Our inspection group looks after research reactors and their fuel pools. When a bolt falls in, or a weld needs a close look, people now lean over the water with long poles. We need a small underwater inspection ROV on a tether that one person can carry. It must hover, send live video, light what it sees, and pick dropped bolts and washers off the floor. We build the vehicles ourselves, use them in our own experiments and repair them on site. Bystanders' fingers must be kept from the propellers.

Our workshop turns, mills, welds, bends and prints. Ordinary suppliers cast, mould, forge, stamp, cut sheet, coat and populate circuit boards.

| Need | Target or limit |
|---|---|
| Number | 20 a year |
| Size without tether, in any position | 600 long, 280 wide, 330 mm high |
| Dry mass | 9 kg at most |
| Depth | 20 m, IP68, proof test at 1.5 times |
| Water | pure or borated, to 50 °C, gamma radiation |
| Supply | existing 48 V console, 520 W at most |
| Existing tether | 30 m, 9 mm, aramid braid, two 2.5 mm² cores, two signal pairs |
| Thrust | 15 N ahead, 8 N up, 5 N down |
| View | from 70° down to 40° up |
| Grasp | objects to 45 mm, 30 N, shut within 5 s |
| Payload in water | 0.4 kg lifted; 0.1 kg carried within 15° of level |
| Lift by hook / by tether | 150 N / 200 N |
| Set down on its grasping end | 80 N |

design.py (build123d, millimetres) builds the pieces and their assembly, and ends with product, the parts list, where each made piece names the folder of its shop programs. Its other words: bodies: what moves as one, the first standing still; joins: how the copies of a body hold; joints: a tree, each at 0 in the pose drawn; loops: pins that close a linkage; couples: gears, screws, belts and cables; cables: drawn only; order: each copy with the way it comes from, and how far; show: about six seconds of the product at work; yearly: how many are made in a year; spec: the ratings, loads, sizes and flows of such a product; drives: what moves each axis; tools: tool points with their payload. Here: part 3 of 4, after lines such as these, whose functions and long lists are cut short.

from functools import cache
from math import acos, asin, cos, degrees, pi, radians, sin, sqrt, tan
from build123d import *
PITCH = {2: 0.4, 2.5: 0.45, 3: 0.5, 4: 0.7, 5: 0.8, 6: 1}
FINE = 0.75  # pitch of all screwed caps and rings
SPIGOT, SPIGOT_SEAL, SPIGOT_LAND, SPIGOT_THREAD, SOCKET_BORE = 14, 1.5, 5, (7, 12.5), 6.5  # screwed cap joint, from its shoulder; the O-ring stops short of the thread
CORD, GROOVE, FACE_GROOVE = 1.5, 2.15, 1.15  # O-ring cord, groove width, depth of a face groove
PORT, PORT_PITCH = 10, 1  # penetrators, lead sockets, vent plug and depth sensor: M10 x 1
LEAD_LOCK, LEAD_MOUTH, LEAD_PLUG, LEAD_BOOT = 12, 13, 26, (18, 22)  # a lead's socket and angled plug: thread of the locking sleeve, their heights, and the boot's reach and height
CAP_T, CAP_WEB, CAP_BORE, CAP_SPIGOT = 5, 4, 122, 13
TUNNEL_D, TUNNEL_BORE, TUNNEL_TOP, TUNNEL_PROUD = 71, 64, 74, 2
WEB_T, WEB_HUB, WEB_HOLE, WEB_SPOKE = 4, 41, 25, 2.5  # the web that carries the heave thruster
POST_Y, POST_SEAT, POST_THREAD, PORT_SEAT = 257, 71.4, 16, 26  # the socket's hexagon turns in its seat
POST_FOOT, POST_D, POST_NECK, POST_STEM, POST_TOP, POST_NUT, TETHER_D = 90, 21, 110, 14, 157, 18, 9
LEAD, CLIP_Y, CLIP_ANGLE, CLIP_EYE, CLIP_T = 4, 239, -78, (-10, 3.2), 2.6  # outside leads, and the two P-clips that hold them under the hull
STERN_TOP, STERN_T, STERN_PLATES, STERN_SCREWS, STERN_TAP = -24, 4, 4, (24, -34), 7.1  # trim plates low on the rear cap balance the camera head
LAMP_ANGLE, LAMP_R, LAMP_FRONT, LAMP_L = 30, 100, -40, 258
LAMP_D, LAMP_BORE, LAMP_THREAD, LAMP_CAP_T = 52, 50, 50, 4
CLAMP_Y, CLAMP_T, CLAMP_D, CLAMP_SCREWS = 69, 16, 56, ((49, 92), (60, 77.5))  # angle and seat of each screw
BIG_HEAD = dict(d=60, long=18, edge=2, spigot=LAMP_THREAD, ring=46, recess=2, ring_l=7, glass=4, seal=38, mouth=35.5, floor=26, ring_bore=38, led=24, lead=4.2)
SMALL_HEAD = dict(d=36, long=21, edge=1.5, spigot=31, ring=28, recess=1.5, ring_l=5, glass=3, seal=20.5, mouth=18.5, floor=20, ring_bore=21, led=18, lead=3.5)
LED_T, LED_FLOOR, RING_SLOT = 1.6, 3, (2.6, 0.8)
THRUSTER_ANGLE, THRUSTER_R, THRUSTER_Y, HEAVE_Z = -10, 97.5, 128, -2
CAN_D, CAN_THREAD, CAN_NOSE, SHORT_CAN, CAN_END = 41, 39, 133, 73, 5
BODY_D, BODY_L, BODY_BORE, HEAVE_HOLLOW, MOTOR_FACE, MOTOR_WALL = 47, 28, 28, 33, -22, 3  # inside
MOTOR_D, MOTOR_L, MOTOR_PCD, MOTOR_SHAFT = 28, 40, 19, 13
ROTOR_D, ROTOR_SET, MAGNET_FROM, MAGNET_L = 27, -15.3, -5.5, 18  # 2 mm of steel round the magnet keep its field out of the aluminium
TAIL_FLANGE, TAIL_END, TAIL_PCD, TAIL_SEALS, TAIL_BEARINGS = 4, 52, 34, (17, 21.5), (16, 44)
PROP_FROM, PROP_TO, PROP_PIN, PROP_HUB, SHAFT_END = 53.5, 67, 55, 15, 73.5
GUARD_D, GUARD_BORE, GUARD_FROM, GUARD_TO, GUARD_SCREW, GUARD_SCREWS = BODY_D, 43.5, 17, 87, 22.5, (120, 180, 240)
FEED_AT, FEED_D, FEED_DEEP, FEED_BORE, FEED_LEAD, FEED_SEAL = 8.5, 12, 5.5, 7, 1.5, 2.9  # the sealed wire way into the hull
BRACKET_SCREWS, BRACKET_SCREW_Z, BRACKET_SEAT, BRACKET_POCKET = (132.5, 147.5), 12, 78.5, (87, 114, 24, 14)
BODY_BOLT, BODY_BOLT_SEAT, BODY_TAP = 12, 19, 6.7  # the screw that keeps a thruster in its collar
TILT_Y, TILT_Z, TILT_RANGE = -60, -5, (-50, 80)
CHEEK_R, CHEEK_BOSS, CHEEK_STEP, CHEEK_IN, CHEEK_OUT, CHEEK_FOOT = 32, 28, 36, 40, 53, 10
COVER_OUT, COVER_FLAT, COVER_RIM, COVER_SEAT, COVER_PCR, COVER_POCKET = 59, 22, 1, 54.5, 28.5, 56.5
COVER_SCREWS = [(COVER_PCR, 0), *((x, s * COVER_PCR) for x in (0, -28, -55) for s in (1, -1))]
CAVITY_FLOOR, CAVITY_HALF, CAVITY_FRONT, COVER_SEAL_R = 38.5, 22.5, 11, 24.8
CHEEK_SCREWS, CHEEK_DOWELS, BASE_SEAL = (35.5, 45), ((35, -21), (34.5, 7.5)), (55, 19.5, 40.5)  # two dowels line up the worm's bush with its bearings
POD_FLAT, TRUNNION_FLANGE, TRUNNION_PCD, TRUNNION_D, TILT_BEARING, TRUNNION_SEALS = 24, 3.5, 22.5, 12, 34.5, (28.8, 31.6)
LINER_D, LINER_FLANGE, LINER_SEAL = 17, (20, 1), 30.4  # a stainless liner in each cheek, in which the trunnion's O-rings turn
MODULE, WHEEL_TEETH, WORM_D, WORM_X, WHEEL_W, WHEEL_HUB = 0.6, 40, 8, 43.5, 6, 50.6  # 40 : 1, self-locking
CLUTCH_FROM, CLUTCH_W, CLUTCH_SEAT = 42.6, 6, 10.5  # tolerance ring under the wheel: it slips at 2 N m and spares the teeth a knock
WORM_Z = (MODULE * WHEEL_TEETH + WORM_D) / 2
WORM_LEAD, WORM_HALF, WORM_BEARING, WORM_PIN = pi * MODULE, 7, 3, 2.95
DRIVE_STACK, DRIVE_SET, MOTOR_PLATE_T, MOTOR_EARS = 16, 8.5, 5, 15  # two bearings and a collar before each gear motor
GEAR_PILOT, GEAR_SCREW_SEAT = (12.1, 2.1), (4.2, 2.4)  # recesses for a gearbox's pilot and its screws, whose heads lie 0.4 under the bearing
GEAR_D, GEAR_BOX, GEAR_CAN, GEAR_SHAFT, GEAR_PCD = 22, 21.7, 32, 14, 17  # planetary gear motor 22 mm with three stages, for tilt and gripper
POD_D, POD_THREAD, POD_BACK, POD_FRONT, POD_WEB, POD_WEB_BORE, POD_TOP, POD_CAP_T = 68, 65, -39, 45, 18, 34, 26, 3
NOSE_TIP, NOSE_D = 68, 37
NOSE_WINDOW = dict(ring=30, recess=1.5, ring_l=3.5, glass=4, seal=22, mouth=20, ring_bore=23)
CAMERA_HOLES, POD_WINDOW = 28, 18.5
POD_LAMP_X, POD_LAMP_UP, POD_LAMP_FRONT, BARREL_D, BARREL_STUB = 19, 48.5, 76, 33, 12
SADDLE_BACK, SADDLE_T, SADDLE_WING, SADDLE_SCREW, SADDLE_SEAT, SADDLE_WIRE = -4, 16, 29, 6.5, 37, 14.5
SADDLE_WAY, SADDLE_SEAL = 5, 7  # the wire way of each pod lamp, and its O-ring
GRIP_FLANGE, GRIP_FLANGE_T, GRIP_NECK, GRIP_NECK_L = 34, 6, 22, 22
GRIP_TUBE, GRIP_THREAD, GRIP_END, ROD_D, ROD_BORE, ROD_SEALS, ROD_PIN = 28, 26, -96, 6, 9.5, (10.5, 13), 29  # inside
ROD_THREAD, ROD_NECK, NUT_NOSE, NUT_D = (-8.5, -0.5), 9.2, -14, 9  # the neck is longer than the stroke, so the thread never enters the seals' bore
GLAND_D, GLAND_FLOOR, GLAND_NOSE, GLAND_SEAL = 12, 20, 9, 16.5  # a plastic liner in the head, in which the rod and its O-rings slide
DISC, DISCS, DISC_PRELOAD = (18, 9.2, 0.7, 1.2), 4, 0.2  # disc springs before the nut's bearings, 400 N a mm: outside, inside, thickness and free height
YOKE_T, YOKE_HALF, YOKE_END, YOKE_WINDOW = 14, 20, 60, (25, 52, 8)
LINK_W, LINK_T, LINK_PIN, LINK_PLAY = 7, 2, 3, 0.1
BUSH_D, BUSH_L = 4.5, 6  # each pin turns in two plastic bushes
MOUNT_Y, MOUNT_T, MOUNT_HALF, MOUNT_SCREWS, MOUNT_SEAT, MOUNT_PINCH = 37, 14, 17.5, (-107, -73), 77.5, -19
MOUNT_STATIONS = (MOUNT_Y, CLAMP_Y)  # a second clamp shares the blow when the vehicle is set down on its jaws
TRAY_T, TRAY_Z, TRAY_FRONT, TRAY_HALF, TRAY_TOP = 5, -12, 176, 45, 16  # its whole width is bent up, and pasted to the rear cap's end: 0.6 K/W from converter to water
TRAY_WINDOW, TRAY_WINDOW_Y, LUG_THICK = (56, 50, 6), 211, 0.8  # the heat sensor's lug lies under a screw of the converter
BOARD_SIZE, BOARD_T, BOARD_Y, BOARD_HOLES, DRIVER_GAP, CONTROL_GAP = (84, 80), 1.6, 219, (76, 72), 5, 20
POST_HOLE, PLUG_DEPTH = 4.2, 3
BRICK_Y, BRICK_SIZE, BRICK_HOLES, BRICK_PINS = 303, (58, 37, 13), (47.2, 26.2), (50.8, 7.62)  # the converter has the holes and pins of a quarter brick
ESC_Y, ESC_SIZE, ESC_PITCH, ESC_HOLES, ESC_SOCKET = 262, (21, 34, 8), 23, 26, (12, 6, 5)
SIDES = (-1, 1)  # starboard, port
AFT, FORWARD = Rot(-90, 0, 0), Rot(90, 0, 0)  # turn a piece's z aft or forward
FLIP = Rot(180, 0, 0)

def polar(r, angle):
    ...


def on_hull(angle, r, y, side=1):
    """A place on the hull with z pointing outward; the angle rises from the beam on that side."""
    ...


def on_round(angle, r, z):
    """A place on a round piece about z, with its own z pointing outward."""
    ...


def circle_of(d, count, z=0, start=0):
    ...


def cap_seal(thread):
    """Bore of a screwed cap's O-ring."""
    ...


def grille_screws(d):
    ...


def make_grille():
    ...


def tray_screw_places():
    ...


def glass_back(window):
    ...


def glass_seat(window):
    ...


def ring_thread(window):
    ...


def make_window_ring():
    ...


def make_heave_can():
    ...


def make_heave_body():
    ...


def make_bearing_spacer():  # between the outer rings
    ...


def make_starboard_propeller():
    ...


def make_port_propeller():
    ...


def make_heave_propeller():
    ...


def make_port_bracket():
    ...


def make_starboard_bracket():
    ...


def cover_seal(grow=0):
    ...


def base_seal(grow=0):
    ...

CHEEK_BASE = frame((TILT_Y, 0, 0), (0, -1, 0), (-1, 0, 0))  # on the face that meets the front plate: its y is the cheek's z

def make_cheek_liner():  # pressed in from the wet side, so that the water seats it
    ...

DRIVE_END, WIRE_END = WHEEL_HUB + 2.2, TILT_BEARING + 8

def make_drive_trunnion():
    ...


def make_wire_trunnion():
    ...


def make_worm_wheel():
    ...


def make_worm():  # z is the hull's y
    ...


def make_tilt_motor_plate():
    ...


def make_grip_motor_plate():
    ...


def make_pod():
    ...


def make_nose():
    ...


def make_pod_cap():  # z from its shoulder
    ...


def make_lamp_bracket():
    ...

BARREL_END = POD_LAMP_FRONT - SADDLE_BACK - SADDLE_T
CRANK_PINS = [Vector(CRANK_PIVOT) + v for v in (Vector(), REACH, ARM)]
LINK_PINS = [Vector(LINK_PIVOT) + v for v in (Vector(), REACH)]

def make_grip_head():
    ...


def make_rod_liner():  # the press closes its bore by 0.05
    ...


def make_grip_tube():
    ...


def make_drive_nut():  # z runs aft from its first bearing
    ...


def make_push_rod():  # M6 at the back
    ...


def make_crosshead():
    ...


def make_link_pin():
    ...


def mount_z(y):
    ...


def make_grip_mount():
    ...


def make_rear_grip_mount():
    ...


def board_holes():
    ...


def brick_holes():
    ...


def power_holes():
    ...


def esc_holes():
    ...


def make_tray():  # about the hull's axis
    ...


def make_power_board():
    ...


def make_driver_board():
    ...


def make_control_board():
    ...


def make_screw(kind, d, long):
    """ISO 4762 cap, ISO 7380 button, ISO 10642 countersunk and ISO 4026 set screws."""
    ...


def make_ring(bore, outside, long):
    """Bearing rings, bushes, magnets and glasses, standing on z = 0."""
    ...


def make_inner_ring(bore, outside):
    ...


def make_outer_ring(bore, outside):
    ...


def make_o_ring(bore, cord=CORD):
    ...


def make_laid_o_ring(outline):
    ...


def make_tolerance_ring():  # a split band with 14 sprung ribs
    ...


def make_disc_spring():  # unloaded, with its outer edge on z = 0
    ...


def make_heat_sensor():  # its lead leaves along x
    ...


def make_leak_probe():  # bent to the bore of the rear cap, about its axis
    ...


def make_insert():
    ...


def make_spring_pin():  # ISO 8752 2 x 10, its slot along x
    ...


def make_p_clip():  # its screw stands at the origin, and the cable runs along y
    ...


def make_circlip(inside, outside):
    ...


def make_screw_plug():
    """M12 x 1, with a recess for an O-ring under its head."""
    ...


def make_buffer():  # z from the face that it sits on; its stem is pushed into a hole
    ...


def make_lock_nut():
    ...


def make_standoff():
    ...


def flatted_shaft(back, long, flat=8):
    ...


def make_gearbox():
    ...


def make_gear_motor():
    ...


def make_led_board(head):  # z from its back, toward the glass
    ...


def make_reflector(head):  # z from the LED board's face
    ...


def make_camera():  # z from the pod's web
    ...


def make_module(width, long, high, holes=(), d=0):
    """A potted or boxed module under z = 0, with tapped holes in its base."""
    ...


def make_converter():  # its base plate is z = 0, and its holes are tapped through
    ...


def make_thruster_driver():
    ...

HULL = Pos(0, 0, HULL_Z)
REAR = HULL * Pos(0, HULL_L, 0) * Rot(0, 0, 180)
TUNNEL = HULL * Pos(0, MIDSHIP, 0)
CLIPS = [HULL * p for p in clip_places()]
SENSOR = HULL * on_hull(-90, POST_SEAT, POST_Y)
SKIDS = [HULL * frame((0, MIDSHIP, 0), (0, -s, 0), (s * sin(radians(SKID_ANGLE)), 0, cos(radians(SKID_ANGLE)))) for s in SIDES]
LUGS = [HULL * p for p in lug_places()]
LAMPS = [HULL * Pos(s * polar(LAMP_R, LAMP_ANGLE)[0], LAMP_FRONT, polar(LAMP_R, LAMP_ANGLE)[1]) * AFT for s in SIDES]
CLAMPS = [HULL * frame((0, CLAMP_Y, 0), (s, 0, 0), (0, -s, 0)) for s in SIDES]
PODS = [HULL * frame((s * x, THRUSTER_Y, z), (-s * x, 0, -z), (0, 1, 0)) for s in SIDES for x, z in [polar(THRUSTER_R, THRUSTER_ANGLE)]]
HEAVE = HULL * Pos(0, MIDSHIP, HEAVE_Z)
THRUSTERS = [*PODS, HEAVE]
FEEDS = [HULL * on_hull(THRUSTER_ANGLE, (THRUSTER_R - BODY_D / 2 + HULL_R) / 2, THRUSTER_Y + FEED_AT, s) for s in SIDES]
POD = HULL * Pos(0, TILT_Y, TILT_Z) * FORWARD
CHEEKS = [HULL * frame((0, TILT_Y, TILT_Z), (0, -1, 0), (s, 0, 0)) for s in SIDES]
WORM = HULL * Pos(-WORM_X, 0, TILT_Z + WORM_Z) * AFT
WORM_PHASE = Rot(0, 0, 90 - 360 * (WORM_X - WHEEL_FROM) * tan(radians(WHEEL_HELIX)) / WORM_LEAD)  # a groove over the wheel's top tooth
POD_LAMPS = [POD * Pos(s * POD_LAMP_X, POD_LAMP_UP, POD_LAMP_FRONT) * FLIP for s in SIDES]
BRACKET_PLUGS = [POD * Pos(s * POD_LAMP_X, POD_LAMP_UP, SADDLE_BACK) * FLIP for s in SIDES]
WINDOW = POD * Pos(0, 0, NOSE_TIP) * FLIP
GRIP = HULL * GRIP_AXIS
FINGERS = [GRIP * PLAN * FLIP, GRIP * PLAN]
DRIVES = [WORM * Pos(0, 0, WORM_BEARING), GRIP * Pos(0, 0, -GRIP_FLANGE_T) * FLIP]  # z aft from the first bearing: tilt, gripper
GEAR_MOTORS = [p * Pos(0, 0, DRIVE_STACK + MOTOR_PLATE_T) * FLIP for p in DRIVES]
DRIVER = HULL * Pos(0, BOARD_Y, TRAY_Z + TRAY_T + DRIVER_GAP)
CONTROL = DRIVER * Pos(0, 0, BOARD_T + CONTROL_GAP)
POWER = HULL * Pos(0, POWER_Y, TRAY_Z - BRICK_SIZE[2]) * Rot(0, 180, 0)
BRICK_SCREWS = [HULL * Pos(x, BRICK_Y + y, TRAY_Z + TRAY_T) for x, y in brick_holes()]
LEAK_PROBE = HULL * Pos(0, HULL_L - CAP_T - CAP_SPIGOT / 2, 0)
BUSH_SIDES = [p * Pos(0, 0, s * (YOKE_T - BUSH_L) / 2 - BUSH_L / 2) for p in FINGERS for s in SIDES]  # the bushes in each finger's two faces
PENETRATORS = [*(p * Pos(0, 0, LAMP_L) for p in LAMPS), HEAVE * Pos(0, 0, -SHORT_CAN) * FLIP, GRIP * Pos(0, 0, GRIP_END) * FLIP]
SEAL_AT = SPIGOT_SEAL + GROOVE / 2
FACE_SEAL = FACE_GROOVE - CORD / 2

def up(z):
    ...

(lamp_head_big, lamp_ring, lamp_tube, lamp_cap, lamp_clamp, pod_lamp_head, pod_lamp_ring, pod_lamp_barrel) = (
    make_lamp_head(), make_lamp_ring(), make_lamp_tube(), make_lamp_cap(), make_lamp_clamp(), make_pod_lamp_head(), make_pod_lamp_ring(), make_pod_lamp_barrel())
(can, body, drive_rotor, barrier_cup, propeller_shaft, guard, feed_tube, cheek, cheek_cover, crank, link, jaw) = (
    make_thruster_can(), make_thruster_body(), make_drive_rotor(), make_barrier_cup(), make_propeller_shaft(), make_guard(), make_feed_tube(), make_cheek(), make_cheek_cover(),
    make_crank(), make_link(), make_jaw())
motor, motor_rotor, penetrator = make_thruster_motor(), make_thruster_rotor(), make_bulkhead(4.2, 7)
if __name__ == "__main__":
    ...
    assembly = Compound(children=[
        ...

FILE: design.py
        *[p * up(glass_back(BIG_HEAD)) * FLIP * make_ring(0, BIG_HEAD["ring"] - 1, BIG_HEAD["glass"]) for p in LAMPS],  # Lamp glass
        *[p * up(BIG_HEAD["recess"]) * lamp_ring for p in LAMPS],  # Lamp ring
        *[p * q * FLIP * make_screw("ISO4762", 2, 5) for places, head in ((LAMPS, BIG_HEAD), (POD_LAMPS, SMALL_HEAD)) for p in places for q in circle_of(head["led"] - 4.4, 2, head["floor"] - LED_T)],  # LED screw
        HULL * make_starboard_bracket(),  # Starboard bracket-1
        HULL * make_port_bracket(),  # Port bracket-1
        *[HULL * up(BRACKET_SCREW_Z) * on_hull(0, BRACKET_SEAT, y, s) * make_screw("ISO4762", 4, 12) for s in SIDES for y in BRACKET_SCREWS],  # Bracket screw
        *[p * on_round(s * (90 + THRUSTER_ANGLE), BODY_BOLT_SEAT - polar(THRUSTER_R, THRUSTER_ANGLE)[1], BODY_BOLT) * make_screw("ISO4762", 4, 18) for p, s in zip(PODS, SIDES)],  # Thruster screw
        *[p * feed_tube for p in FEEDS],  # Feed tube
        *[p * up(-6) * make_ring(5.5, FEED_BORE + 0.3, 11) for p in FEEDS],  # Feed sleeve
        *[p * up(s * (FEED_SEAL + GROOVE / 2)) * make_o_ring(FEED_D - 2.5) for p in FEEDS for s in SIDES],  # Feed seal
        *[p * body for p in PODS],  # Thruster body
        HEAVE * make_heave_body(),  # Heave body-1
        *[p * can for p in PODS],  # Thruster can
        HEAVE * make_heave_can(),  # Heave can-1
        *[p * up(-SEAL_AT) * make_o_ring(cap_seal(CAN_THREAD)) for p in THRUSTERS],  # Can seal
        *[p * up(MOTOR_FACE) * motor for p in THRUSTERS],  # Thruster stator
        *[p * up(MOTOR_FACE) * Rot(0, 0, 180) * motor_rotor for p in THRUSTERS],  # Thruster rotor
        *[p * q * make_screw("ISO4762", 2.5, 6) for p in THRUSTERS for q in circle_of(MOTOR_PCD, 3, MOTOR_FACE + MOTOR_WALL)],  # Motor screw
        *[p * drive_rotor for p in THRUSTERS],  # Drive rotor
        *[p * on_round(180, 5.5, ROTOR_SET) * make_screw("ISO4026", 3, 4) for p in THRUSTERS],  # Rotor set screw
        *[p * up(MAGNET_FROM) * make_ring(17, 23, MAGNET_L) for p in THRUSTERS],  # Outer magnet
        *[p * up(MAGNET_FROM) * make_ring(5, 12.2, MAGNET_L) for p in THRUSTERS],  # Inner magnet
        *[p * barrier_cup for p in THRUSTERS],  # Barrier cup
        *[p * up(at + GROOVE / 2) * make_o_ring(BODY_BORE - 2.5) for p in THRUSTERS for at in TAIL_SEALS],  # Cup seal
        *[p * q * make_screw("ISO4762", 3, 10) for p, n in zip(THRUSTERS, (4, 4, 2)) for q in circle_of(TAIL_PCD, n, BODY_L + TAIL_FLANGE, 135)],  # Cup screw
        *[HEAVE * q * make_screw("ISO4762", 3, 14) for q in circle_of(TAIL_PCD, 2, BODY_L + TAIL_FLANGE + WEB_T, 45)],  # Heave screw
        *[p * propeller_shaft for p in THRUSTERS],  # Propeller shaft
        *[p * up(z) * make_inner_ring(6, 15) for p in THRUSTERS for z in TAIL_BEARINGS],  # Shaft bearing inner
        *[p * up(z) * make_outer_ring(6, 15) for p in THRUSTERS for z in TAIL_BEARINGS],  # Shaft bearing outer
        *[p * spacer for spacer in [make_bearing_spacer()] for p in THRUSTERS],  # Bearing spacer
        *[p * up(TAIL_BEARINGS[1] + 5) * clip for clip in [make_circlip(12, 15.7)] for p in THRUSTERS],  # Shaft circlip
        *[p * on_round(0, -5, PROP_PIN) * make_ring(0, 2, 10) for p in THRUSTERS],  # Drive pin
        PODS[0] * make_starboard_propeller(),  # Starboard propeller-1
        PODS[1] * make_port_propeller(),  # Port propeller-1
        HEAVE * make_heave_propeller(),  # Heave propeller-1
        *[p * up(PROP_TO) * nut for nut in [make_lock_nut()] for p in THRUSTERS],  # Propeller nut
        TUNNEL * make_grille(),  # Grille-1
        *[TUNNEL * p * make_insert() for p in grille_screws(TUNNEL_BORE - 0.5)],  # Grille insert
        *[TUNNEL * p * make_screw("ISO7380", 3, 8) for p in grille_screws(TUNNEL_D)],  # Grille screw
        *[p * guard for p in PODS],  # Guard
        *[p * on_round(a, GUARD_D / 2, GUARD_SCREW) * make_screw("ISO7380", 3, 6) for p in PODS for a in GUARD_SCREWS],  # Guard screw
        *[p * cheek for p in CHEEKS],  # Cheek
        *[p * liner for liner in [make_cheek_liner()] for p in CHEEKS],  # Cheek liner
        *[p * up(LINER_SEAL + GROOVE / 2) * make_o_ring(LINER_D - 2.5) for p in CHEEKS],  # Liner seal
        *[p * cheek_cover for p in CHEEKS],  # Cheek cover
        *[p * up(CHEEK_OUT - FACE_SEAL) * ring for ring in [make_laid_o_ring(cover_seal())] for p in CHEEKS],  # Cover seal
        *[p * CHEEK_BASE * Pos(0, BASE_SEAL[2], -FACE_SEAL) * ring for ring in [make_laid_o_ring(base_seal())] for p in CHEEKS],  # Cheek seal
        *[p * Pos(x, y, COVER_SEAT) * make_screw("ISO4762", 2, 6) for p in CHEEKS for x, y in COVER_SCREWS],  # Cover screw
        *[p * CHEEK_BASE * Pos(0, z, CAP_WEB) * make_screw("ISO4762", 4, 10) for p in CHEEKS for z in CHEEK_SCREWS],  # Cheek screw
        *[p * CHEEK_BASE * Pos(-y, z, -4) * make_ring(0, 3, 8) for p in CHEEKS for z, y in CHEEK_DOWELS],  # Cheek dowel
        *[p * CHEEK_BASE * Pos(WORM_Z, WORM_X, -CHEEK_FOOT - 1) * make_ring(5.5, 7.3, CHEEK_FOOT + CAP_WEB + 2) for p in CHEEKS],  # Wire sleeve
        CHEEKS[0] * make_drive_trunnion(),  # Drive trunnion-1
        CHEEKS[1] * make_wire_trunnion(),  # Wire trunnion-1
        CHEEKS[1] * up(POD_FLAT - 6.5) * make_ring(4.8, 6.3, WIRE_END - POD_FLAT + 7),  # Trunnion sleeve-1
        *[p * up(at + 1) * make_o_ring(9.5) for p in CHEEKS for at in (POD_FLAT - 4.2, *TRUNNION_SEALS)],  # Trunnion seal
        *[p * q * make_screw("ISO10642", 3, 8) for p in CHEEKS for q in circle_of(TRUNNION_PCD, 4, POD_FLAT + TRUNNION_FLANGE, 45)],  # Trunnion screw
        *[p * up(TILT_BEARING) * make_inner_ring(12, 21) for p in CHEEKS],  # Tilt bearing inner
        *[p * up(TILT_BEARING) * make_outer_ring(12, 21) for p in CHEEKS],  # Tilt bearing outer
        *[CHEEKS[k] * up(z) * clip for clip in [make_circlip(11.5, 14.9)] for k, z in ((0, TILT_BEARING + 5), (1, TILT_BEARING + 5), (0, WHEEL_HUB))],  # Trunnion circlip
        CHEEKS[0] * make_worm_wheel(),  # Worm wheel-1
        CHEEKS[0] * up(CLUTCH_FROM) * make_tolerance_ring(),  # Tolerance ring-1
        CHEEKS[0] * up(DRIVE_END - 3) * make_ring(2, 6, 3),  # Sensor magnet-1
        CHEEKS[0] * up(COVER_POCKET) * make_module(20, 20, 2.8),  # Angle sensor-1
        WORM * WORM_PHASE * make_worm(),  # Worm-1
        WORM * up(TILT_Y - CAVITY_FRONT - 6) * make_ring(3, 6.03, 6),  # Worm bush-1
        *[p * up(z) * make_inner_ring(10, 19) for p in DRIVES for z in (0, DRIVE_STACK - 5)],  # Drive bearing inner
        *[p * up(z) * make_outer_ring(10, 19) for p in DRIVES for z in (0, DRIVE_STACK - 5)],  # Drive bearing outer
        *[p * turn * on_round(0, 5.5, DRIVE_SET) * make_screw("ISO4026", 3, 4) for p, turn in zip(DRIVES, (WORM_PHASE, Rot(0, 0, 0)))],  # Drive set screw
        DRIVES[0] * up(DRIVE_STACK) * make_tilt_motor_plate(),  # Tilt motor plate-1
        DRIVES[1] * up(DRIVE_STACK) * make_grip_motor_plate(),  # Grip motor plate-1
        *[DRIVES[0] * q * make_screw("ISO4762", 2.5, 10) for q in circle_of(2 * MOTOR_EARS, 2, DRIVE_STACK + MOTOR_PLATE_T)],  # Motor plate screw
        *[p * Rot(0, 0, 45) * box for box in [make_gearbox()] for p in GEAR_MOTORS],  # Gearbox
        *[p * case for case in [make_gear_motor()] for p in GEAR_MOTORS],  # Gear motor
        *[p * turn * shaft for shaft in [flatted_shaft(4, GEAR_SHAFT)] for p, turn in zip(GEAR_MOTORS, (WORM_PHASE.inverse(), Rot(0, 0, 0)))],  # Gear motor shaft
        *[p * q * make_screw("ISO4762", 2, 6) for p in GEAR_MOTORS for q in circle_of(GEAR_PCD, 2, MOTOR_PLATE_T - GEAR_SCREW_SEAT[1], 90)],  # Gear motor screw
        POD * make_pod(),  # Pod-1
        POD * make_nose(),  # Nose-1
        POD * up(POD_BACK) * make_pod_cap(),  # Pod cap-1
        *[POD * up(z) * make_o_ring(cap_seal(POD_THREAD)) for z in (POD_FRONT - SEAL_AT, POD_BACK + SEAL_AT)],  # Pod seal
        WINDOW * up(glass_seat(NOSE_WINDOW) + FACE_SEAL) * make_o_ring(NOSE_WINDOW["seal"]),  # Window seal-1
        WINDOW * up(glass_back(NOSE_WINDOW)) * FLIP * make_ring(0, NOSE_WINDOW["ring"] - 1, NOSE_WINDOW["glass"]),  # Window-1

        WINDOW * up(NOSE_WINDOW["recess"]) * make_window_ring(),  # Window ring-1
        POD * up(POD_WEB) * make_camera(),  # Camera-1
        *[POD * Pos(x * CAMERA_HOLES / 2, y * CAMERA_HOLES / 2, POD_WEB + 2) * make_screw("ISO4762", 2, 6) for x in SIDES for y in SIDES],  # Camera screw
        POD * make_lamp_bracket(),  # Lamp bracket-1
        *[POD * Pos(s * SADDLE_SCREW, SADDLE_SEAT, SADDLE_BACK + SADDLE_T / 2) * AFT * make_screw("ISO4762", 3, 16) for s in SIDES],  # Lamp bracket screw
        *[POD * Pos(s * SADDLE_WIRE, POD_TOP + FACE_SEAL, SADDLE_BACK + SADDLE_T / 2) * AFT * make_o_ring(SADDLE_SEAL) for s in SIDES],  # Lamp bracket seal
        *[POD * Pos(s * SADDLE_WIRE, POD_LAMP_UP - BARREL_STUB / 2, SADDLE_BACK + SADDLE_T / 2) * FORWARD * make_ring(3.8, SADDLE_WAY + 0.2, 34) for s in SIDES],  # Bracket sleeve
        *[p * Pos(0, SMALL_HEAD["led"] / 2 - 2.5, SMALL_HEAD["floor"]) * make_ring(2.4, 3.7, LED_FLOOR + 1) for p in POD_LAMPS],  # Head sleeve
        *[p * plug for plug in [make_screw_plug()] for p in BRACKET_PLUGS],  # Bracket plug
        *[p * up(FACE_SEAL) * make_o_ring(BARREL_STUB) for p in BRACKET_PLUGS],  # Plug seal
        *[p * pod_lamp_barrel for p in POD_LAMPS],  # Pod lamp barrel
        *[p * up(BARREL_END + FACE_SEAL) * make_o_ring(18) for p in POD_LAMPS],  # Barrel seal
        *[p * pod_lamp_head for p in POD_LAMPS],  # Pod lamp head
        *[p * up(SMALL_HEAD["long"] + SEAL_AT) * make_o_ring(cap_seal(SMALL_HEAD["spigot"])) for p in POD_LAMPS],  # Pod lamp seal
        *[p * up(SMALL_HEAD["floor"]) * FLIP * led for led in [make_led_board(SMALL_HEAD)] for p in POD_LAMPS],  # Pod lamp LED
        *[p * up(SMALL_HEAD["floor"] - LED_T) * FLIP * cone for cone in [make_reflector(SMALL_HEAD)] for p in POD_LAMPS],  # Pod lamp reflector
        *[p * up(glass_seat(SMALL_HEAD) + FACE_SEAL) * make_o_ring(SMALL_HEAD["seal"]) for p in POD_LAMPS],  # Pod lamp glass seal
        *[p * up(glass_back(SMALL_HEAD)) * FLIP * make_ring(0, SMALL_HEAD["ring"] - 1, SMALL_HEAD["glass"]) for p in POD_LAMPS],  # Pod lamp glass
        *[p * up(SMALL_HEAD["recess"]) * pod_lamp_ring for p in POD_LAMPS],  # Pod lamp ring
        HULL * Pos(0, MOUNT_STATIONS[0], 0) * make_grip_mount(),  # Grip mount-1
        HULL * Pos(0, MOUNT_STATIONS[1], 0) * make_rear_grip_mount(),  # Rear grip mount-1
        *[HULL * on_hull(angle, MOUNT_SEAT, y) * make_screw("ISO4762", 4, 10) for y in MOUNT_STATIONS for angle in MOUNT_SCREWS],  # Mount screw
        *[HULL * Pos(MOUNT_PINCH, y, mount_z(y) - 7.5) * FLIP * make_screw("ISO4762", 3, 14) for y in MOUNT_STATIONS],  # Pinch screw
        GRIP * make_grip_head(),  # Grip head-1
        GRIP * make_grip_tube(),  # Grip tube-1
        GRIP * up(-GRIP_FLANGE_T - SEAL_AT) * make_o_ring(cap_seal(GRIP_THREAD)),  # Grip seal-1
        GRIP * make_rod_liner(),  # Rod liner-1
        GRIP * up(GLAND_SEAL + GROOVE / 2) * make_o_ring(GLAND_D - 2.5),  # Rod liner seal-1
        *[DRIVES[1] * up((k + k % 2 - DISCS) * DISC[3]) * Rot(180 * (k % 2), 0, 0) * disc for disc in [make_disc_spring()] for k in range(DISCS)],  # Disc spring
        DRIVES[1] * make_drive_nut(),  # Drive nut-1
        GRIP * make_push_rod(),  # Push rod-1
        *[GRIP * up(at + 0.75) * make_o_ring(4.5, 1) for at in ROD_SEALS],  # Rod seal
        GRIP * up(YOKE_WINDOW[1]) * make_buffer(),  # Buffer-1
        FINGERS[1] * make_crosshead(),  # Crosshead-1
        FINGERS[1] * Pos(ROD_PIN, 0, 5) * make_spring_pin(),  # Crosshead pin-1
        *[p * up(s * ((YOKE_T + LINK_T) / 2 + LINK_PLAY)) * crank for p in FINGERS for s in SIDES],  # Crank
        *[p * up(s * ((YOKE_T + LINK_T) / 2 + LINK_PLAY)) * link for p in FINGERS for s in SIDES],  # Link
        *[p * Pos(at) * pin for pin in [make_link_pin()] for p in FINGERS for at in (*CRANK_PINS, *LINK_PINS)],  # Link pin
        *[p * jaw for p in FINGERS],  # Jaw
        *[p * Pos(pins[0]) * make_ring(LINK_PIN + 0.04, BUSH_D + 0.04, BUSH_L) for p in BUSH_SIDES for pins in (CRANK_PINS, LINK_PINS)],  # Yoke bush
        *[p * Pos(pins[1]) * make_ring(LINK_PIN + 0.04, BUSH_D + 0.04, BUSH_L) for p in BUSH_SIDES for pins in (CRANK_PINS, LINK_PINS)],  # Jaw bush
        *[p * clip for clip in [make_p_clip()] for p in CLIPS],  # Cable clip
        *[p * up(CLIP_T) * make_screw("ISO7380", 4, 8) for p in CLIPS],  # Clip screw
        HULL * make_tray(),  # Tray-1
        *[REAR * p * up(TRAY_T) * make_screw("ISO4762", 4, 12) for p in tray_screw_places()],  # Tray screw
        HULL * Pos(0, BRICK_Y, TRAY_Z) * make_converter(),  # Converter-1
        BRICK_SCREWS[0] * make_heat_sensor(),  # Heat sensor-1
        *[p * up(LUG_THICK * (k == 0)) * make_screw("ISO7380", 3, 10) for k, p in enumerate(BRICK_SCREWS)],  # Converter screw
        *[HULL * Pos(k * ESC_PITCH, ESC_Y, TRAY_Z) * esc for esc in [make_thruster_driver()] for k in (-1, 1, 0)],  # Thruster driver
        *[HULL * Pos(x, y, TRAY_Z + TRAY_T) * make_screw("ISO4762", 2.5, 10) for x, y in esc_holes()],  # Driver screw
        POWER * make_power_board(),  # Power board-1
        *[POWER * Pos(x, y, BOARD_T) * make_screw("ISO7380", 3, 6) for x, y in power_holes()],  # Power board screw
        *[DRIVER * Pos(x, y, 0) * FLIP * make_ring(3, POST_HOLE, DRIVER_GAP + TRAY_T) for x, y in board_holes()],  # Lower post
        DRIVER * make_driver_board(),  # Driver board-1
        *[DRIVER * Pos(x, y, BOARD_T) * post for post in [make_standoff()] for x, y in board_holes()],  # Upper post
        CONTROL * make_control_board(),  # Control board-1
        *[CONTROL * Pos(x, y, BOARD_T) * make_screw("ISO7380", 3, 6) for x, y in board_holes()],  # Board screw
        LEAK_PROBE * make_leak_probe(),  # Leak probe-1
    ])


def thread(male, d, pitch, start, end):
    """A thread along z between two heights, or between two points."""
    point = lambda p: list(p) if hasattr(p, "__iter__") else [0, 0, p]
    return {"male": male, "d": d, "pitch": pitch, "from": point(start), "to": point(end)}


def spigot_thread(d, shoulder, way):
    return thread(True, d, FINE, shoulder + way * SPIGOT_THREAD[1], shoulder + way * SPIGOT_THREAD[0])


def socket_thread(d, mouth, way):
    return thread(False, d, FINE, mouth + way * SOCKET_BORE, mouth + way * SPIGOT)


def window_thread(window, mouth, way):
    return thread(False, window["ring"], FINE, mouth, mouth + way * ring_thread(window))


def head_threads(head):
    return [window_thread(head, 0, 1), spigot_thread(head["spigot"], head["long"], 1)]


def tapped_at(places, d, deep):
    return [thread(False, d, PITCH[d], p.position, (p * up(-deep)).position) for p in places]


THREADS = {
    "Tether post": [thread(False, 18, 1, POST_FOOT, POST_FOOT + 10), thread(True, 14, 1, POST_TOP, POST_TOP - 8)],
    "Tether nut": [thread(False, 14, 1, -7, 1)],
    "Lamp tube": [socket_thread(LAMP_THREAD, BIG_HEAD["long"], 1), socket_thread(LAMP_THREAD, LAMP_L - LAMP_CAP_T, -1)],
    "Lamp head": head_threads(BIG_HEAD),
    "Pod lamp head": head_threads(SMALL_HEAD),
    "Lamp cap": [spigot_thread(LAMP_THREAD, 0, -1), thread(False, PORT, PORT_PITCH, LAMP_CAP_T, -1)],
    **{name: [thread(True, w["ring"], FINE, 0, w["ring_l"])] for name, w in (("Lamp ring", BIG_HEAD), ("Pod lamp ring", SMALL_HEAD), ("Window ring", NOSE_WINDOW))},
    "Thruster can": [socket_thread(CAN_THREAD, 0, -1)],
    "Heave can": [socket_thread(CAN_THREAD, 0, -1), thread(False, PORT, PORT_PITCH, -SHORT_CAN, CAN_END - SHORT_CAN)],
    **{name: [spigot_thread(CAN_THREAD, 0, -1)] for name in ("Thruster body", "Heave body")},
    "Propeller shaft": [thread(True, 4, PITCH[4], SHAFT_END, PROP_TO - 0.5)],
    "Pod": [socket_thread(POD_THREAD, POD_BACK, 1), socket_thread(POD_THREAD, POD_FRONT, -1)],
    "Nose": [spigot_thread(POD_THREAD, POD_FRONT, -1), window_thread(NOSE_WINDOW, NOSE_TIP, -1)],
    "Pod cap": [spigot_thread(POD_THREAD, 0, 1)],
    "Lamp bracket": [thread(False, BARREL_STUB, 1, *((s * POD_LAMP_X, POD_LAMP_UP, SADDLE_BACK + z) for z in (SADDLE_T, 0))) for s in SIDES],
    "Pod lamp barrel": [socket_thread(SMALL_HEAD["spigot"], SMALL_HEAD["long"], 1), thread(True, BARREL_STUB, 1, BARREL_END + 6, BARREL_END + 1.5)],
    "Grip head": [spigot_thread(GRIP_THREAD, -GRIP_FLANGE_T, -1)],
    "Grip tube": [socket_thread(GRIP_THREAD, -GRIP_FLANGE_T, -1), thread(False, PORT, PORT_PITCH, GRIP_END, GRIP_END + 5)],
    "Drive nut": [thread(False, ROD_D, PITCH[ROD_D], NUT_NOSE, 4.2)],
    "Push rod": [thread(True, ROD_D, PITCH[ROD_D], *ROD_THREAD)],
}

ALUMINIUM, STAINLESS, OLIVE, DARK = "aluminium 6061-T6", "stainless steel 316", "#8a8569 anodised aluminium", "#77716c anodised aluminium"
MADE = {
    (ALUMINIUM, OLIVE): ["Hull", "Tunnel", "Front plate", "Rear cap", "Skid", "Skid lug", "Lamp clamp", "Lamp tube", "Lamp cap", "Starboard bracket", "Port bracket", "Thruster body", "Heave body",
                         "Thruster can", "Heave can", "Guard", "Cheek", "Cheek cover", "Pod", "Nose", "Pod cap", "Lamp bracket", "Pod lamp barrel", "Drive trunnion", "Wire trunnion",
                         "Grip mount", "Rear grip mount", "Grip head", "Grip tube"],
    (ALUMINIUM, DARK): ["Lamp head", "Pod lamp head", "Jaw"],
    (ALUMINIUM, "#c98a6b anodised aluminium"): ["Lamp ring", "Pod lamp ring"],
    (ALUMINIUM, "aluminium"): ["Window ring", "Tilt motor plate", "Grip motor plate"],
    ("aluminium 1050-H14", "aluminium"): ["Tray"],  # it leads the heat of converter and drivers into the rear cap
    (STAINLESS, "stainless steel"): ["Tether post", "Tether nut", "Bail", "Bail foot", "Trim weight", "Ballast plate", "Stern weight", "Propeller shaft", "Feed tube", "Cheek liner",
                                     "Push rod", "Crank", "Link", "Link pin"],
    ("free-cutting steel 11SMnPb30", "nickel"): ["Drive rotor"],  # it runs dry, and closes the coupling's field at 1.5 T
    ("stainless steel 303", "stainless steel"): ["Worm"],
    ("phosphor bronze", "bronze"): ["Worm wheel", "Drive nut", "Crosshead"],
    ("PPS-GF40", "black plastic"): ["Barrier cup", "Bearing spacer"],  # it bears radiation and boric acid
    ("PPSU", "black plastic"): ["Rod liner"],  # it bears hot water and radiation too, and has no glass to wear the O-rings
    ("PA12", "black plastic"): ["Starboard propeller", "Port propeller", "Heave propeller", "Grille"],
    ("FR4", "green"): ["Power board", "Driver board", "Control board"],
}
SCREWS = {
    "ISO10642 M3x12": ["Cap screw"], "ISO10642 M3x8": ["Trunnion screw"], "ISO7380 M4x10": ["Weight screw", "Ballast screw"], "ISO7380 M4x8": ["Clip screw"],
    "ISO7380 M3x6": ["Guard screw", "Board screw", "Power board screw"], "ISO7380 M3x8": ["Grille screw"], "ISO7380 M3x10": ["Converter screw"],
    "ISO4762 M2x5": ["LED screw"], "ISO4762 M2x6": ["Cover screw", "Camera screw", "Gear motor screw"], "ISO4762 M2.5x6": ["Motor screw"], "ISO4762 M2.5x10": ["Motor plate screw", "Driver screw"],
    "ISO4762 M3x10": ["Cup screw"], "ISO4762 M3x14": ["Heave screw", "Pinch screw"], "ISO4762 M3x16": ["Lamp bracket screw"],
    "ISO4762 M4x8": ["Bail screw"], "ISO4762 M4x10": ["Lug screw", "Clamp foot screw", "Cheek screw", "Mount screw"], "ISO4762 M4x12": ["Bracket screw", "Tray screw"],
    "ISO4762 M4x18": ["Thruster screw"], "ISO4762 M4x25": ["Clamp screw"], "ISO4762 M4x22": ["Stern screw"],
    "ISO4762 M5x14": ["Skid screw"], "ISO4026 M3x4": ["Rotor set screw", "Drive set screw"],
    "ISO10511 M4": ["Propeller nut"], "ISO2338 2x10": ["Drive pin"], "ISO2338 3x8": ["Cheek dowel"], "STANDOFF M3x10": ["Lower post"],
}
BEARINGS = {"Shaft": ("696", "zirconia ceramic", "white plastic"),  # full ceramic and open: the water is their lubricant
            "Tilt": ("6801", "stainless steel 440C", "stainless steel"), "Drive": ("6800", "stainless steel 440C", "stainless steel")}
O_RINGS = {"Cap seal": "125x2", "Port seal": "10x1.5", "Socket seal": "16x1.5", "Lamp tube seal": "48x1.5", "Lamp glass seal": "38x1.5", "Feed seal": "9.5x1.5", "Can seal": "37x1.5",
           "Cup seal": "25.5x1.5", "Trunnion seal": "9.5x1.5", "Pod seal": "63x1.5", "Window seal": "22x1.5", "Lamp bracket seal": "7x1.5", "Barrel seal": "18x1.5", "Pod lamp seal": "29x1.5",
           "Pod lamp glass seal": "20.5x1.5", "Plug seal": "12x1.5", "Grip seal": "24x1.5", "Rod seal": "4.5x1", "Rod liner seal": "9.5x1.5", "Liner seal": "14.5x1.5"}
THRUSTER_MOTOR = "brushless motor 28 x 40, 24 V, 80 W, 7500 rpm, 0.1 N m, sensorless"
GEAR_MOTOR = "planetary gear motor 22 mm, 12 V, 54:1, steel gears, 140 rpm, 0.16 N m at 0.45 A, 0.6 N m for a moment"


def bought(name, material, finish, grams=None, threads=None):
    return {"bought": name, "material": material, "finish": finish, **({"grams": grams} if grams else {}), **({"threads": threads} if threads else {})}


def steel(name, grams=None, threads=None):
    return bought(name, STAINLESS, "stainless steel", grams, threads)


def rubber(name):
    return bought(name, "rubber EPDM", "black rubber")


PIECES = {name: {"folder": name.lower().replace(" ", "_"), "material": material, "finish": finish, **({"threads": THREADS[name]} if name in THREADS else {})}
          for (material, finish), names in MADE.items() for name in names}
PIECES["Link pin"]["set"] = True
PIECES |= {name: steel(standard) for standard, names in SCREWS.items() for name in names}
PIECES |= {f"{name} bearing {ring}": bought(f"BEARING {size}", material, finish) for name, (size, material, finish) in BEARINGS.items() for ring in ("inner", "outer")}
PIECES |= {name: rubber("ORING " + size) for name, size in O_RINGS.items()}
PIECES |= {
    "Cover seal": rubber("EPDM O-ring, 73 bore, 1.5 cord, laid in its groove"),
    "Cheek seal": rubber("EPDM O-ring, 43 bore, 1.5 cord, laid in its groove"),
    "Wire sleeve": rubber("cable sleeve 5.5 x 7.3, cut 16 long"),
    "Feed sleeve": rubber("cable sleeve 5.5 x 7.3, cut 11 long"),
    "Trunnion sleeve": rubber("cable sleeve 4.8 x 6.3, cut 25.5 long"),
    "Bracket sleeve": rubber("cable sleeve 3.8 x 5.2, cut 34 long"),
    "Head sleeve": rubber("cable sleeve 2.4 x 3.7, cut 4 long"),
    "Buffer": rubber("push-in stem buffer 9 x 4 for a 4 hole, EPDM 90 Shore A"),
    "Tether grommet": rubber("gland insert for 9 mm cable"),
    "Penetrator": steel("compression cable gland M10 x 1 for 4 mm cable, 10 bar", 11, [thread(True, PORT, PORT_PITCH, 0, -6)]),
    "Lead socket": steel("underwater bulkhead connector M10 x 1, 3 keyed contacts, 60 V 8 A", 13, [thread(True, PORT, PORT_PITCH, 0, -6), thread(True, LEAD_LOCK, 1, LEAD_MOUTH, 5)]),
    "Lead plug": bought("moulded right-angle underwater cable plug with locking sleeve, 3 keyed contacts, 60 V 8 A", "polyurethane", "black plastic", 5, [thread(False, LEAD_LOCK, 1, 6, LEAD_MOUTH)]),
    "Bracket plug": bought("screw plug M12 x 1 with hexagon socket", "aluminium", DARK, 3, [thread(True, BARREL_STUB, 1, 0, -5)]),
    "Vent plug": steel("vent and vacuum test plug M10 x 1", 12, [thread(True, PORT, PORT_PITCH, 0, -6)]),
    "Depth sensor": steel("pressure sensor 0 to 5 bar, M10 x 1, I2C, 3.3 V", 16, [thread(True, PORT, PORT_PITCH, 0, -8)]),
    "Tether socket": steel("underwater bulkhead connector M16 x 1.5, 6 keyed contacts, 60 V 15 A", 45, [thread(True, POST_THREAD, 1.5, 0, -8), thread(True, 18, 1, POST_FOOT - POST_SEAT + 8, POST_FOOT - POST_SEAT)]),
    "Tether plug": bought("moulded underwater cable plug, 6 keyed contacts, 60 V 15 A", "polyurethane", "black plastic", 6),
    "Tether anchor": steel("crimp sleeve for the aramid braid of a 9 mm tether, holds 1 kN", 6),
    "Lamp LED": bought("LED module 12 V 10 W with current regulator, on a 24 mm aluminium board", "aluminium", "white", 3),
    "Pod lamp LED": bought("LED module 12 V 3 W with current regulator, on an 18 mm aluminium board", "aluminium", "white", 2),
    "Lamp reflector": bought("LED reflector 35 mm", "aluminium", "chrome", 3),
    "Pod lamp reflector": bought("LED reflector 18 mm", "aluminium", "chrome", 1),
    "Lamp glass": bought("borosilicate window 45 x 4", "glass", "clear", 14),
    "Pod lamp glass": bought("borosilicate window 27 x 3", "glass", "clear", 4),
    "Window": bought("non-browning glass window 29 x 4", "glass", "clear", 7),
    "Camera": bought("radiation-tolerant board camera with lens, 12 V 2 W, composite video on a 4-way socket", "aluminium and glass", "black plastic", 35),
    "Thruster stator": bought(THRUSTER_MOTOR, "steel and copper", "blackened steel", 75, tapped_at(circle_of(MOTOR_PCD, 3), 2.5, 4.5)),
    "Thruster rotor": bought(THRUSTER_MOTOR, "steel", "steel", 30),
    "Outer magnet": bought("ring magnet 23 x 17 x 18, 6 poles: outer rotor of a 0.45 N m coupling", "neodymium", "nickel", 25),
    "Inner magnet": bought("inner rotor 12.2 x 5 x 18 of a 0.45 N m coupling, 6 poles on a steel core, encapsulated", "steel", "nickel", 13),
    "Shaft circlip": {**steel("bore circlip DIN 472 15 x 1"), "flexible": True},
    "Trunnion circlip": {**steel("shaft circlip DIN 471 12 x 1"), "flexible": True},
    "Tolerance ring": {**bought("tolerance ring 12 x 6 for a shaft groove, slips at 2 N m", "stainless spring steel 301", "stainless steel"), "flexible": True},
    "Crosshead pin": {**bought("slotted spring pin ISO 8752 2 x 10, heavy duty, stainless", "stainless spring steel 301", "stainless steel", 0.146), "flexible": True},
    "Disc spring": {**bought("disc spring DIN 2093 B, 18 x 9.2 x 0.7, 570 N", "spring steel 51CrV4", "phosphated, dark grey", 1), "flexible": True},
    **{name: bought("plain bush 3 x 4.5 x 6, PEEK compound for running under water", "PEEK", "black plastic", 0.08) for name in ("Yoke bush", "Jaw bush")},
    "Cable clip": {**bought("nylon P-clip 4 mm, 10 wide, M4, black", "PA6", "black plastic", 0.55), "flexible": True},
    "Grille insert": bought("INSERT M3x4", "brass", "brass"),
    "Worm bush": bought("sintered bronze bush 3 x 6 x 6", "sintered bronze", "bronze"),
    "Sensor magnet": bought("ring magnet 6 x 2 x 3, magnetised across, neodymium", "neodymium", "nickel", 0.6),
    "Angle sensor": bought("magnetic angle sensor module, 12 bit, 3.3 V, analogue output", "FR4", "green", 2),
    "Gearbox": bought(GEAR_MOTOR, "steel and zinc", "steel", 32.5, tapped_at(circle_of(GEAR_PCD, 4, 0, 45), 2, 4)),
    "Gear motor": bought(GEAR_MOTOR, "zinc steel", "grey zinc steel", 48),
    "Gear motor shaft": bought(GEAR_MOTOR, "steel C45", "steel", 2),
    "Converter": bought("isolated quarter-brick DC-DC converter 36 to 75 V in, 24 V out, 500 W, 95 %", "aluminium", "black plastic", 85, tapped_at([Pos(*p) for p in brick_holes()], 3, BRICK_SIZE[2])),
    "Thruster driver": bought("sensorless brushless motor driver 24 V 8 A with its current limit set to 5.3 A, reversing on a ramp, with a motor socket and plugs on its supply and signal leads", "aluminium", "blue plastic", 12, tapped_at(circle_of(ESC_HOLES, 2, 0, 90), 2.5, 5.5)),
    "Upper post": bought("male-female hexagon standoff M3 x 20 + 6, 5.5 across flats, brass", "brass", "brass", 4.45, [thread(True, 3, 0.5, -0.75, -6), thread(False, 3, 0.5, CONTROL_GAP, CONTROL_GAP - 6)]),
    "Leak probe": bought("water leak probe, two contacts under a sponge on a thin self-adhesive strip", "FR4", "green", 1),
    "Heat sensor": bought("NTC thermistor 10k in an M3 ring lug, with lead and plug", "brass", "tin", 0.8),
}


def copies(name, *numbers):
    return [f"{name}-{n}" for n in numbers]


def some(name, count, unit=1):
    """The copies of the unit with that number, where each unit has count of them."""
    return copies(name, *range((unit - 1) * count + 1, unit * count + 1))


def each(number, *names):
    return [f"{name}-{number}" for name in names]


def spot(place, x=0, y=0, z=0):
    return [round(v, 3) for v in (place * Pos(x, y, z)).position]


def way(place, x=0, y=0, z=1):
    return [round(v, 5) for v in ((place * Pos(x, y, z)).position - place.position).normalized()]


def put(names, place=HULL, sign=1, travel=40, **more):
    """They come in along z of that place, from its plus or minus side."""
    return {"put": [names] if isinstance(names, str) else names, "from": way(place, z=sign), "travel": travel, **more}


def first(name):
    return {"put": [name]}


def sprung(names):
    """O-rings and circlips are opened over the shaft or closed into the bore."""
    return {"put": [names] if isinstance(names, str) else names, "in_place": "opened"}


def group(name, *steps):
    return {"group": name, "steps": list(steps)}


def bearing(name, n):
    return each(n, f"{name} bearing inner", f"{name} bearing outer")


def port_steps(n, name=None, place=None):
    place = place or PENETRATORS[n - 1]
    return [put(f"Port seal-{n}", place), put(name or f"Penetrator-{n}", place)]


def thruster_steps(n):
    p, heave = THRUSTERS[n - 1], n == 3
    steps = [first("Heave body-1" if heave else f"Thruster body-{n}"), sprung(f"Can seal-{n}"), put(each(n, "Thruster stator", "Thruster rotor"), p, -1), put(some("Motor screw", 3, n), p, 1, 70),
             put(f"@drive rotor {n}", p, 1, 70), put(f"Rotor set screw-{n}", p * on_round(180, 0, 0)), put("Heave can-1" if heave else f"Thruster can-{n}", p, -1, 80),
             put(f"@tail {n}", p, 1, 60), put(some("Cup screw", 4, n)[:2 if heave else 4], p), put(f"Drive pin-{n}", p * on_round(0, 0, 0))]
    if heave:
        steps += port_steps(3)
    else:
        steps += [*propeller_steps(n), put(f"Guard-{n}", p, 1, 80), *(put(name, p * on_round(a, 0, 0)) for name, a in zip(some("Guard screw", 3, n), GUARD_SCREWS)),
                  put(BRACKETS[n - 1], p, -1, 170), put(f"Thruster screw-{n}"), put(f"@feed {n}", FEEDS[n - 1], -1)]
    return [group(f"drive rotor {n}", first(f"Drive rotor-{n}"), put(f"Outer magnet-{n}", p)),
            group(f"shaft {n}", first(f"Propeller shaft-{n}"), put(bearing("Shaft", 2 * n - 1), p, -1), put(f"Inner magnet-{n}", p, -1), put(f"Bearing spacer-{n}", p, 1, 70),
                  put(bearing("Shaft", 2 * n), p)),
            group(f"tail {n}", first(f"Barrier cup-{n}"), sprung(some("Cup seal", 2, n)), put(f"@shaft {n}", p, 1, 70), sprung(f"Shaft circlip-{n}")),
            *([] if heave else [group(f"feed {n}", first(f"Feed tube-{n}"), put(f"Feed sleeve-{n}", FEEDS[n - 1]), sprung(some("Feed seal", 2, n)))]), group(f"thruster {n}", *steps)]


def propeller_steps(n):
    return [put(PROPELLERS[n - 1], THRUSTERS[n - 1]), put(f"Propeller nut-{n}", THRUSTERS[n - 1])]


def lamp_head_group(kind, n, place, screws, seal):
    return group(f"{kind} head {n}", first(f"{kind} head-{n}"), *[put(f"Head sleeve-{n}", place)] * (kind == "Pod lamp"), put(f"{kind} LED-{n}", place, -1), put(screws, place, -1),
                 *(put(f"{kind} {part}-{n}", place, -1) for part in ("reflector", "glass seal", "glass", "ring")), sprung(seal))


def bush_steps(name, n):
    return [put(some(name, 2, 2 * n - 1 + k), FINGERS[n - 1], s) for k, s in enumerate(SIDES)]


def drive_group(n, shaft, axis):
    p = DRIVES[n - 1]
    return [group(f"gear motor {n}", {"put": each(n, "Gearbox", "Gear motor", "Gear motor shaft")}, put(f"{axis} motor plate-1", p, -1), put(some("Gear motor screw", 2, n), p, -1)),
            group(f"drive {n}", first(shaft), put(bearing("Drive", 2 * n - 1), p, -1, 100), put(bearing("Drive", 2 * n), p), put(f"@gear motor {n}", p),
                  put(f"Drive set screw-{n}", p * (WORM_PHASE if n == 1 else Rot(0, 0, 0)) * on_round(0, 0, 0)))]


PROPELLERS = ["Starboard propeller-1", "Port propeller-1", "Heave propeller-1"]
BRACKETS, GRIP_MOUNTS = ["Starboard bracket-1", "Port bracket-1"], ["Grip mount-1", "Rear grip mount-1"]
CAP_TRAVEL = 130  # the rear cap is drawn so far to reach every socket, and each lead from the hull is long enough for it
STERN, POD_UP = HULL * AFT, POD * AFT
# Screws and set screws get thread locker; screwed caps, O-rings and gears grease; the tray's faces heat paste. None is listed
# A lead lies loose on the axis of its gland while its housing is screwed shut, and the gland is tightened last.
# Inside leads are threaded with bare ends; their contacts are crimped on afterwards, and clicked into the plugs' housings
ORDER = [first("Hull-1"), put("Tunnel-1", travel=160)]
for n in (1, 2, 3):
    ORDER += thruster_steps(n)
for n, p in enumerate(LAMPS, 1):
    ORDER += [lamp_head_group("Lamp", n, p, some("LED screw", 2, n), f"Lamp tube seal-{2 * n - 1}"),
              group(f"lamp cap {n}", first(f"Lamp cap-{n}"), sprung(f"Lamp tube seal-{2 * n}")),
              group(f"lamp {n}", first(f"Lamp tube-{n}"), put(f"@Lamp head {n}", p, -1), put(f"@lamp cap {n}", p), *port_steps(n))]
for n, p in enumerate(POD_LAMPS, 1):
    ORDER += [lamp_head_group("Pod lamp", n, p, some("LED screw", 2, n + 2), f"Pod lamp seal-{n}"),
              group(f"pod lamp {n}", first(f"Pod lamp barrel-{n}"), put(f"@Pod lamp head {n}", p, -1)),
              group(f"trunnion {n}", first(("Drive", "Wire")[n - 1] + " trunnion-1"), sprung(some("Trunnion seal", 3, n)), *[put("Trunnion sleeve-1", CHEEKS[1])] * (n == 2))]
ORDER += [
    group("nose", first("Nose-1"), *(put(name, POD) for name in each(1, "Window seal", "Window", "Window ring")), sprung("Pod seal-1")),
    group("pod cap", first("Pod cap-1"), sprung("Pod seal-2")),
    *drive_group(1, "Worm-1", "Tilt"),
    *(group(f"liner {n}", first(f"Cheek liner-{n}"), sprung(f"Liner seal-{n}")) for n in (1, 2)),
    *(group(f"cheek {n}", first(f"Cheek-{n}"), put(f"@liner {n}", CHEEKS[n - 1], -1), *[put("Worm bush-1", STERN, 1, 90)] * (n == 1), put(f"Wire sleeve-{n}", STERN), put(f"Cheek seal-{n}", STERN)) for n in (1, 2)),
    group("sensor cover", first("Cheek cover-1"), put("Angle sensor-1", CHEEKS[1])),
    group("front plate", first("Front plate-1"), put(some("Cheek dowel", 4), STERN, -1), sprung(some("Cap seal", 2))),
    group("head", first("Pod-1"), put("Camera-1", POD), put(some("Camera screw", 4), POD), put("@nose", POD),
          put(some("Bracket sleeve", 2), POD_UP), put(some("Lamp bracket seal", 2), POD_UP), put("Lamp bracket-1", POD_UP), put(some("Lamp bracket screw", 2), POD_UP, 1, 60),
          put(some("Barrel seal", 2), POD), put("@pod lamp 1", POD), put("@pod lamp 2", POD), put(some("Plug seal", 2), POD, -1), put(some("Bracket plug", 2), POD, -1),
          *(step for n, p in enumerate(CHEEKS, 1) for step in (put(f"@trunnion {n}", p), put(some("Trunnion screw", 4, n), p))), put("@pod cap", POD, -1),
          *(step for n, p in enumerate(CHEEKS, 1) for step in (put(f"@cheek {n}", p), put(bearing("Tilt", n), p), sprung(f"Trunnion circlip-{n}"))),
          sprung("Tolerance ring-1"), put("Worm wheel-1", CHEEKS[0]), sprung("Trunnion circlip-3"), put("Sensor magnet-1", CHEEKS[0]),
          put("@front plate", STERN), put(some("Cheek screw", 4), STERN), put("@drive 1", STERN, 1, 100, lead=WORM_LEAD, at=spot(WORM)), put(some("Motor plate screw", 2), STERN, 1, 70),
          *(step for n, p in enumerate(CHEEKS, 1) for step in (put(f"Cover seal-{n}", p), put(("@sensor cover", "Cheek cover-2")[n - 1], p), put(some("Cover screw", 7, n), p)))),
    *drive_group(2, "Drive nut-1", "Grip"),
    group("rod", first("Push rod-1"), sprung(some("Rod seal", 2))),
    group("rod liner", first("Rod liner-1"), sprung("Rod liner seal-1")),
    *(group(f"jaw {n}", first(f"Jaw-{n}"), *bush_steps("Jaw bush", n)) for n in (1, 2)),
    *(group(f"{name} {n}", first(f"{name}-{n + 1}" if n == 1 else f"{name}-3"), put(pins, FINGERS[1]))
      for n in (1, 2) for name, pins in (("Crank", some("Link pin", 5, n)[:3]), ("Link", some("Link pin", 5, n)[3:]))),
    group("gripper", first("Grip head-1"), *bush_steps("Yoke bush", 1), *bush_steps("Yoke bush", 2), put("@rod liner", GRIP, -1, 60), sprung("Grip seal-1"), put("Buffer-1", GRIP, -1, 10),
          put("Crosshead-1", FINGERS[1]), put("@rod", GRIP, -1, 70), put("Crosshead pin-1", FINGERS[1]), *(put(disc, GRIP, -1) for disc in some("Disc spring", DISCS)), put("@drive 2", GRIP, -1),
          put("Grip tube-1", GRIP, -1, 100), *port_steps(4), *(put(f"@{name} {n}", FINGERS[1], -1) for n in (1, 2) for name in ("Crank", "Link")),
          put("@jaw 1", FINGERS[1]), put("@jaw 2", FINGERS[1]), put(copies("Crank", 1, 4) + copies("Link", 1, 4), FINGERS[1])),  # the pins are riveted now
    group("power", first("Converter-1"), put("Power board-1", POWER), put(some("Power board screw", 4), POWER)),  # the converter's pins are soldered now
    group("tray", first("Tray-1"), put(some("Lower post", 4), sign=-1), put(some("Thruster driver", 3), sign=-1), put("@power", sign=-1), put("Heat sensor-1"), put(some("Converter screw", 4) + some("Driver screw", 6))),
    group("rear cap", first("Rear cap-1"), sprung(some("Cap seal", 2, 2)), *(step for n in (1, 2, 3, 4) for step in port_steps(4 + n, f"Lead socket-{n}", STERN)), *port_steps(9, "Vent plug-1", STERN),
          put("Leak probe-1", STERN, -1), put("@tray", STERN, -1, 80), put(some("Tray screw", 4), STERN, -1, 170),
          put("Driver board-1"), put(some("Upper post", 4)), put("Control board-1"), put(some("Board screw", 4))),
    group("bail", first("Bail-1"), put(some("Bail foot", 2), sign=-1)),
    put("Socket seal-1"), put("Tether socket-1"), *port_steps(10, "Depth sensor-1", SENSOR),
    put("@thruster 3", sign=-1, travel=160), put(some("Heave screw", 2), travel=60), *propeller_steps(3),
    group("grille", first("Grille-1"), *(put(f"Grille insert-{n}", p) for n, p in enumerate(grille_screws(0), 1))), put("@grille"),
    *(put(f"Grille screw-{n}", p) for n, p in enumerate(grille_screws(0), 1)),
    put("@head", STERN, -1, 100), put(some("Cap screw", 6), STERN, -1, 30),
    *(put(name, sign=-1) for name in GRIP_MOUNTS), *(put(f"Mount screw-{n}", on_hull(angle, 0, 0)) for n, angle in enumerate(2 * MOUNT_SCREWS, 1)),  # they are tightened once the tube has lined them up
    put("@gripper", GRIP, 1, 130), put(some("Pinch screw", 2), sign=-1),
]
for n, side in enumerate(SIDES, 1):
    beam, clamp = on_hull(0, 0, 0, side), CLAMPS[n - 1]
    ORDER += [put(f"@thruster {n}", FEEDS[n - 1]), put(some("Bracket screw", 2, n), beam),  # the bracket is tightened where the feed tube has led it
              put(f"Lamp clamp-{n}", clamp * on_round(LAMP_ANGLE, 0, 0)), put(f"Clamp foot screw-{n}", clamp * on_round(CLAMP_SCREWS[1][0], 0, 0)),
              put(f"@lamp {n}", STERN, -1, 300), put(f"Clamp screw-{n}", clamp * on_round(CLAMP_SCREWS[0][0], 0, 0)),
              put(some("Skid lug", 2, n), LUGS[2 * n - 1] * Rot(0, 90, 0)), put(some("Lug screw", 4, n), LUGS[2 * n - 1] * Rot(0, 90, 0)),
              group(f"skid {n}", first(f"Skid-{n}"), put(f"Trim weight-{n}", SKIDS[n - 1], -1), put(some("Weight screw", 2, n), SKIDS[n - 1], -1),
                    *[put("Ballast plate-1", SKIDS[1], -1), put(some("Ballast screw", 2), SKIDS[1])] * (side > 0)),
              put(f"@skid {n}", LUGS[2 * n - 1] * Rot(0, 90, 0)), put(some("Skid screw", 2, n), SKIDS[n - 1], -1, 20)]
ORDER += [put("@rear cap", STERN, 1, CAP_TRAVEL), put(some("Cap screw", 6, 2), STERN),  # once the leads inside the hull are plugged in
          put(some("Lead plug", 4), STERN),  # the outside leads follow, and come off before the cap does
          *(put(name, p) for n, p in enumerate(CLIPS, 1) for name in each(n, "Cable clip", "Clip screw")),
          *(put(plate, STERN) for plate in some("Stern weight", STERN_PLATES)), put(some("Stern screw", 2), STERN),
          put("@bail"), put(some("Bail screw", 2)), put("Tether plug-1"), put("Tether anchor-1"), put("Tether post-1", travel=60), put("Tether grommet-1"), put("Tether nut-1")]

NAMES = ("starboard", "port", "heave")
BODIES = {"hull": ["Hull-1"]}
JOINTS, COUPLES, MOTORS, LOOPS = [], [], [], []
JOINS = [["Tunnel-1", "Hull-1", "weld"], ["Bail-1", "Bail foot-1", "weld"], ["Bail-1", "Bail foot-2", "weld"],  # TIG; the hull is leak-tested before it is anodised
         ["Lamp clamp-1", "Lamp tube-1", "clamp"], ["Lamp clamp-2", "Lamp tube-2", "clamp"], *([name, "Grip tube-1", "clamp"] for name in GRIP_MOUNTS),
         ["Sensor magnet-1", "Drive trunnion-1", "glue"], ["Angle sensor-1", "Cheek cover-1", "glue"], ["Leak probe-1", "Rear cap-1", "glue"],
         ["Worm bush-1", "Cheek-1", "press"], ["Buffer-1", "Grip head-1", "press"], ["Crosshead pin-1", "Crosshead-1", "press"], ["Trunnion sleeve-1", "Wire trunnion-1", "press"],
         ["Rod liner-1", "Grip head-1", "press"], *([*each(n, "Cheek liner", "Cheek"), "press"] for n in (1, 2)), *([name, "Grip head-1", "press"] for name in some("Yoke bush", 8)),
         *(pair + ["press"] for n in (1, 2) for pair in (each(n, "Wire sleeve", "Cheek"), each(n, "Feed sleeve", "Feed tube"), each(n, "Head sleeve", "Pod lamp head"), [f"Bracket sleeve-{n}", "Pod-1"])),
         ["Tolerance ring-1", "Drive trunnion-1", "press"], ["Tolerance ring-1", "Worm wheel-1", "press"],
         *([name, "Grille-1", "press"] for name in some("Grille insert", 2)),  # knurled, and melted in
         *([name, "Front plate-1", "press"] for name in some("Cheek dowel", 4)), *([name, "Tray-1", "press"] for name in some("Lower post", 4))]


def hinge(name, moves, place, on="hull", **more):
    return {"name": name, "type": "hinge", "on": on, "moves": moves, "at": spot(place), "axis": way(place), **more}

for n, (name, p) in enumerate(zip(NAMES, THRUSTERS), 1):
    BODIES[f"{name} propeller"] = [PROPELLERS[n - 1], *each(n, "Thruster rotor", "Drive rotor", "Rotor set screw", "Outer magnet", "Inner magnet", "Propeller shaft", "Drive pin", "Propeller nut"),
                                   *some("Shaft bearing inner", 2, n)]
    JOINS += [[*each(n, "Outer magnet", "Drive rotor"), "glue"], [*each(n, "Inner magnet", "Propeller shaft"), "glue"],
              *([held, f"Propeller shaft-{n}", "press"] for held in (f"Drive pin-{n}", *some("Shaft bearing inner", 2, n)))]
    JOINTS += [hinge(f"{name} thruster", f"{name} propeller", p * up(BODY_L))]
    MOTORS += [{"joint": f"{name} thruster", "by": each(n, "Thruster stator", "Thruster rotor"), "rated": 0.1, "peak": 0.14, "speed": 7500 * 6 if n < 3 else 4900 * 6}]  # 8.6 N ahead from each side, 10 N up and 6 N down from the tunnel
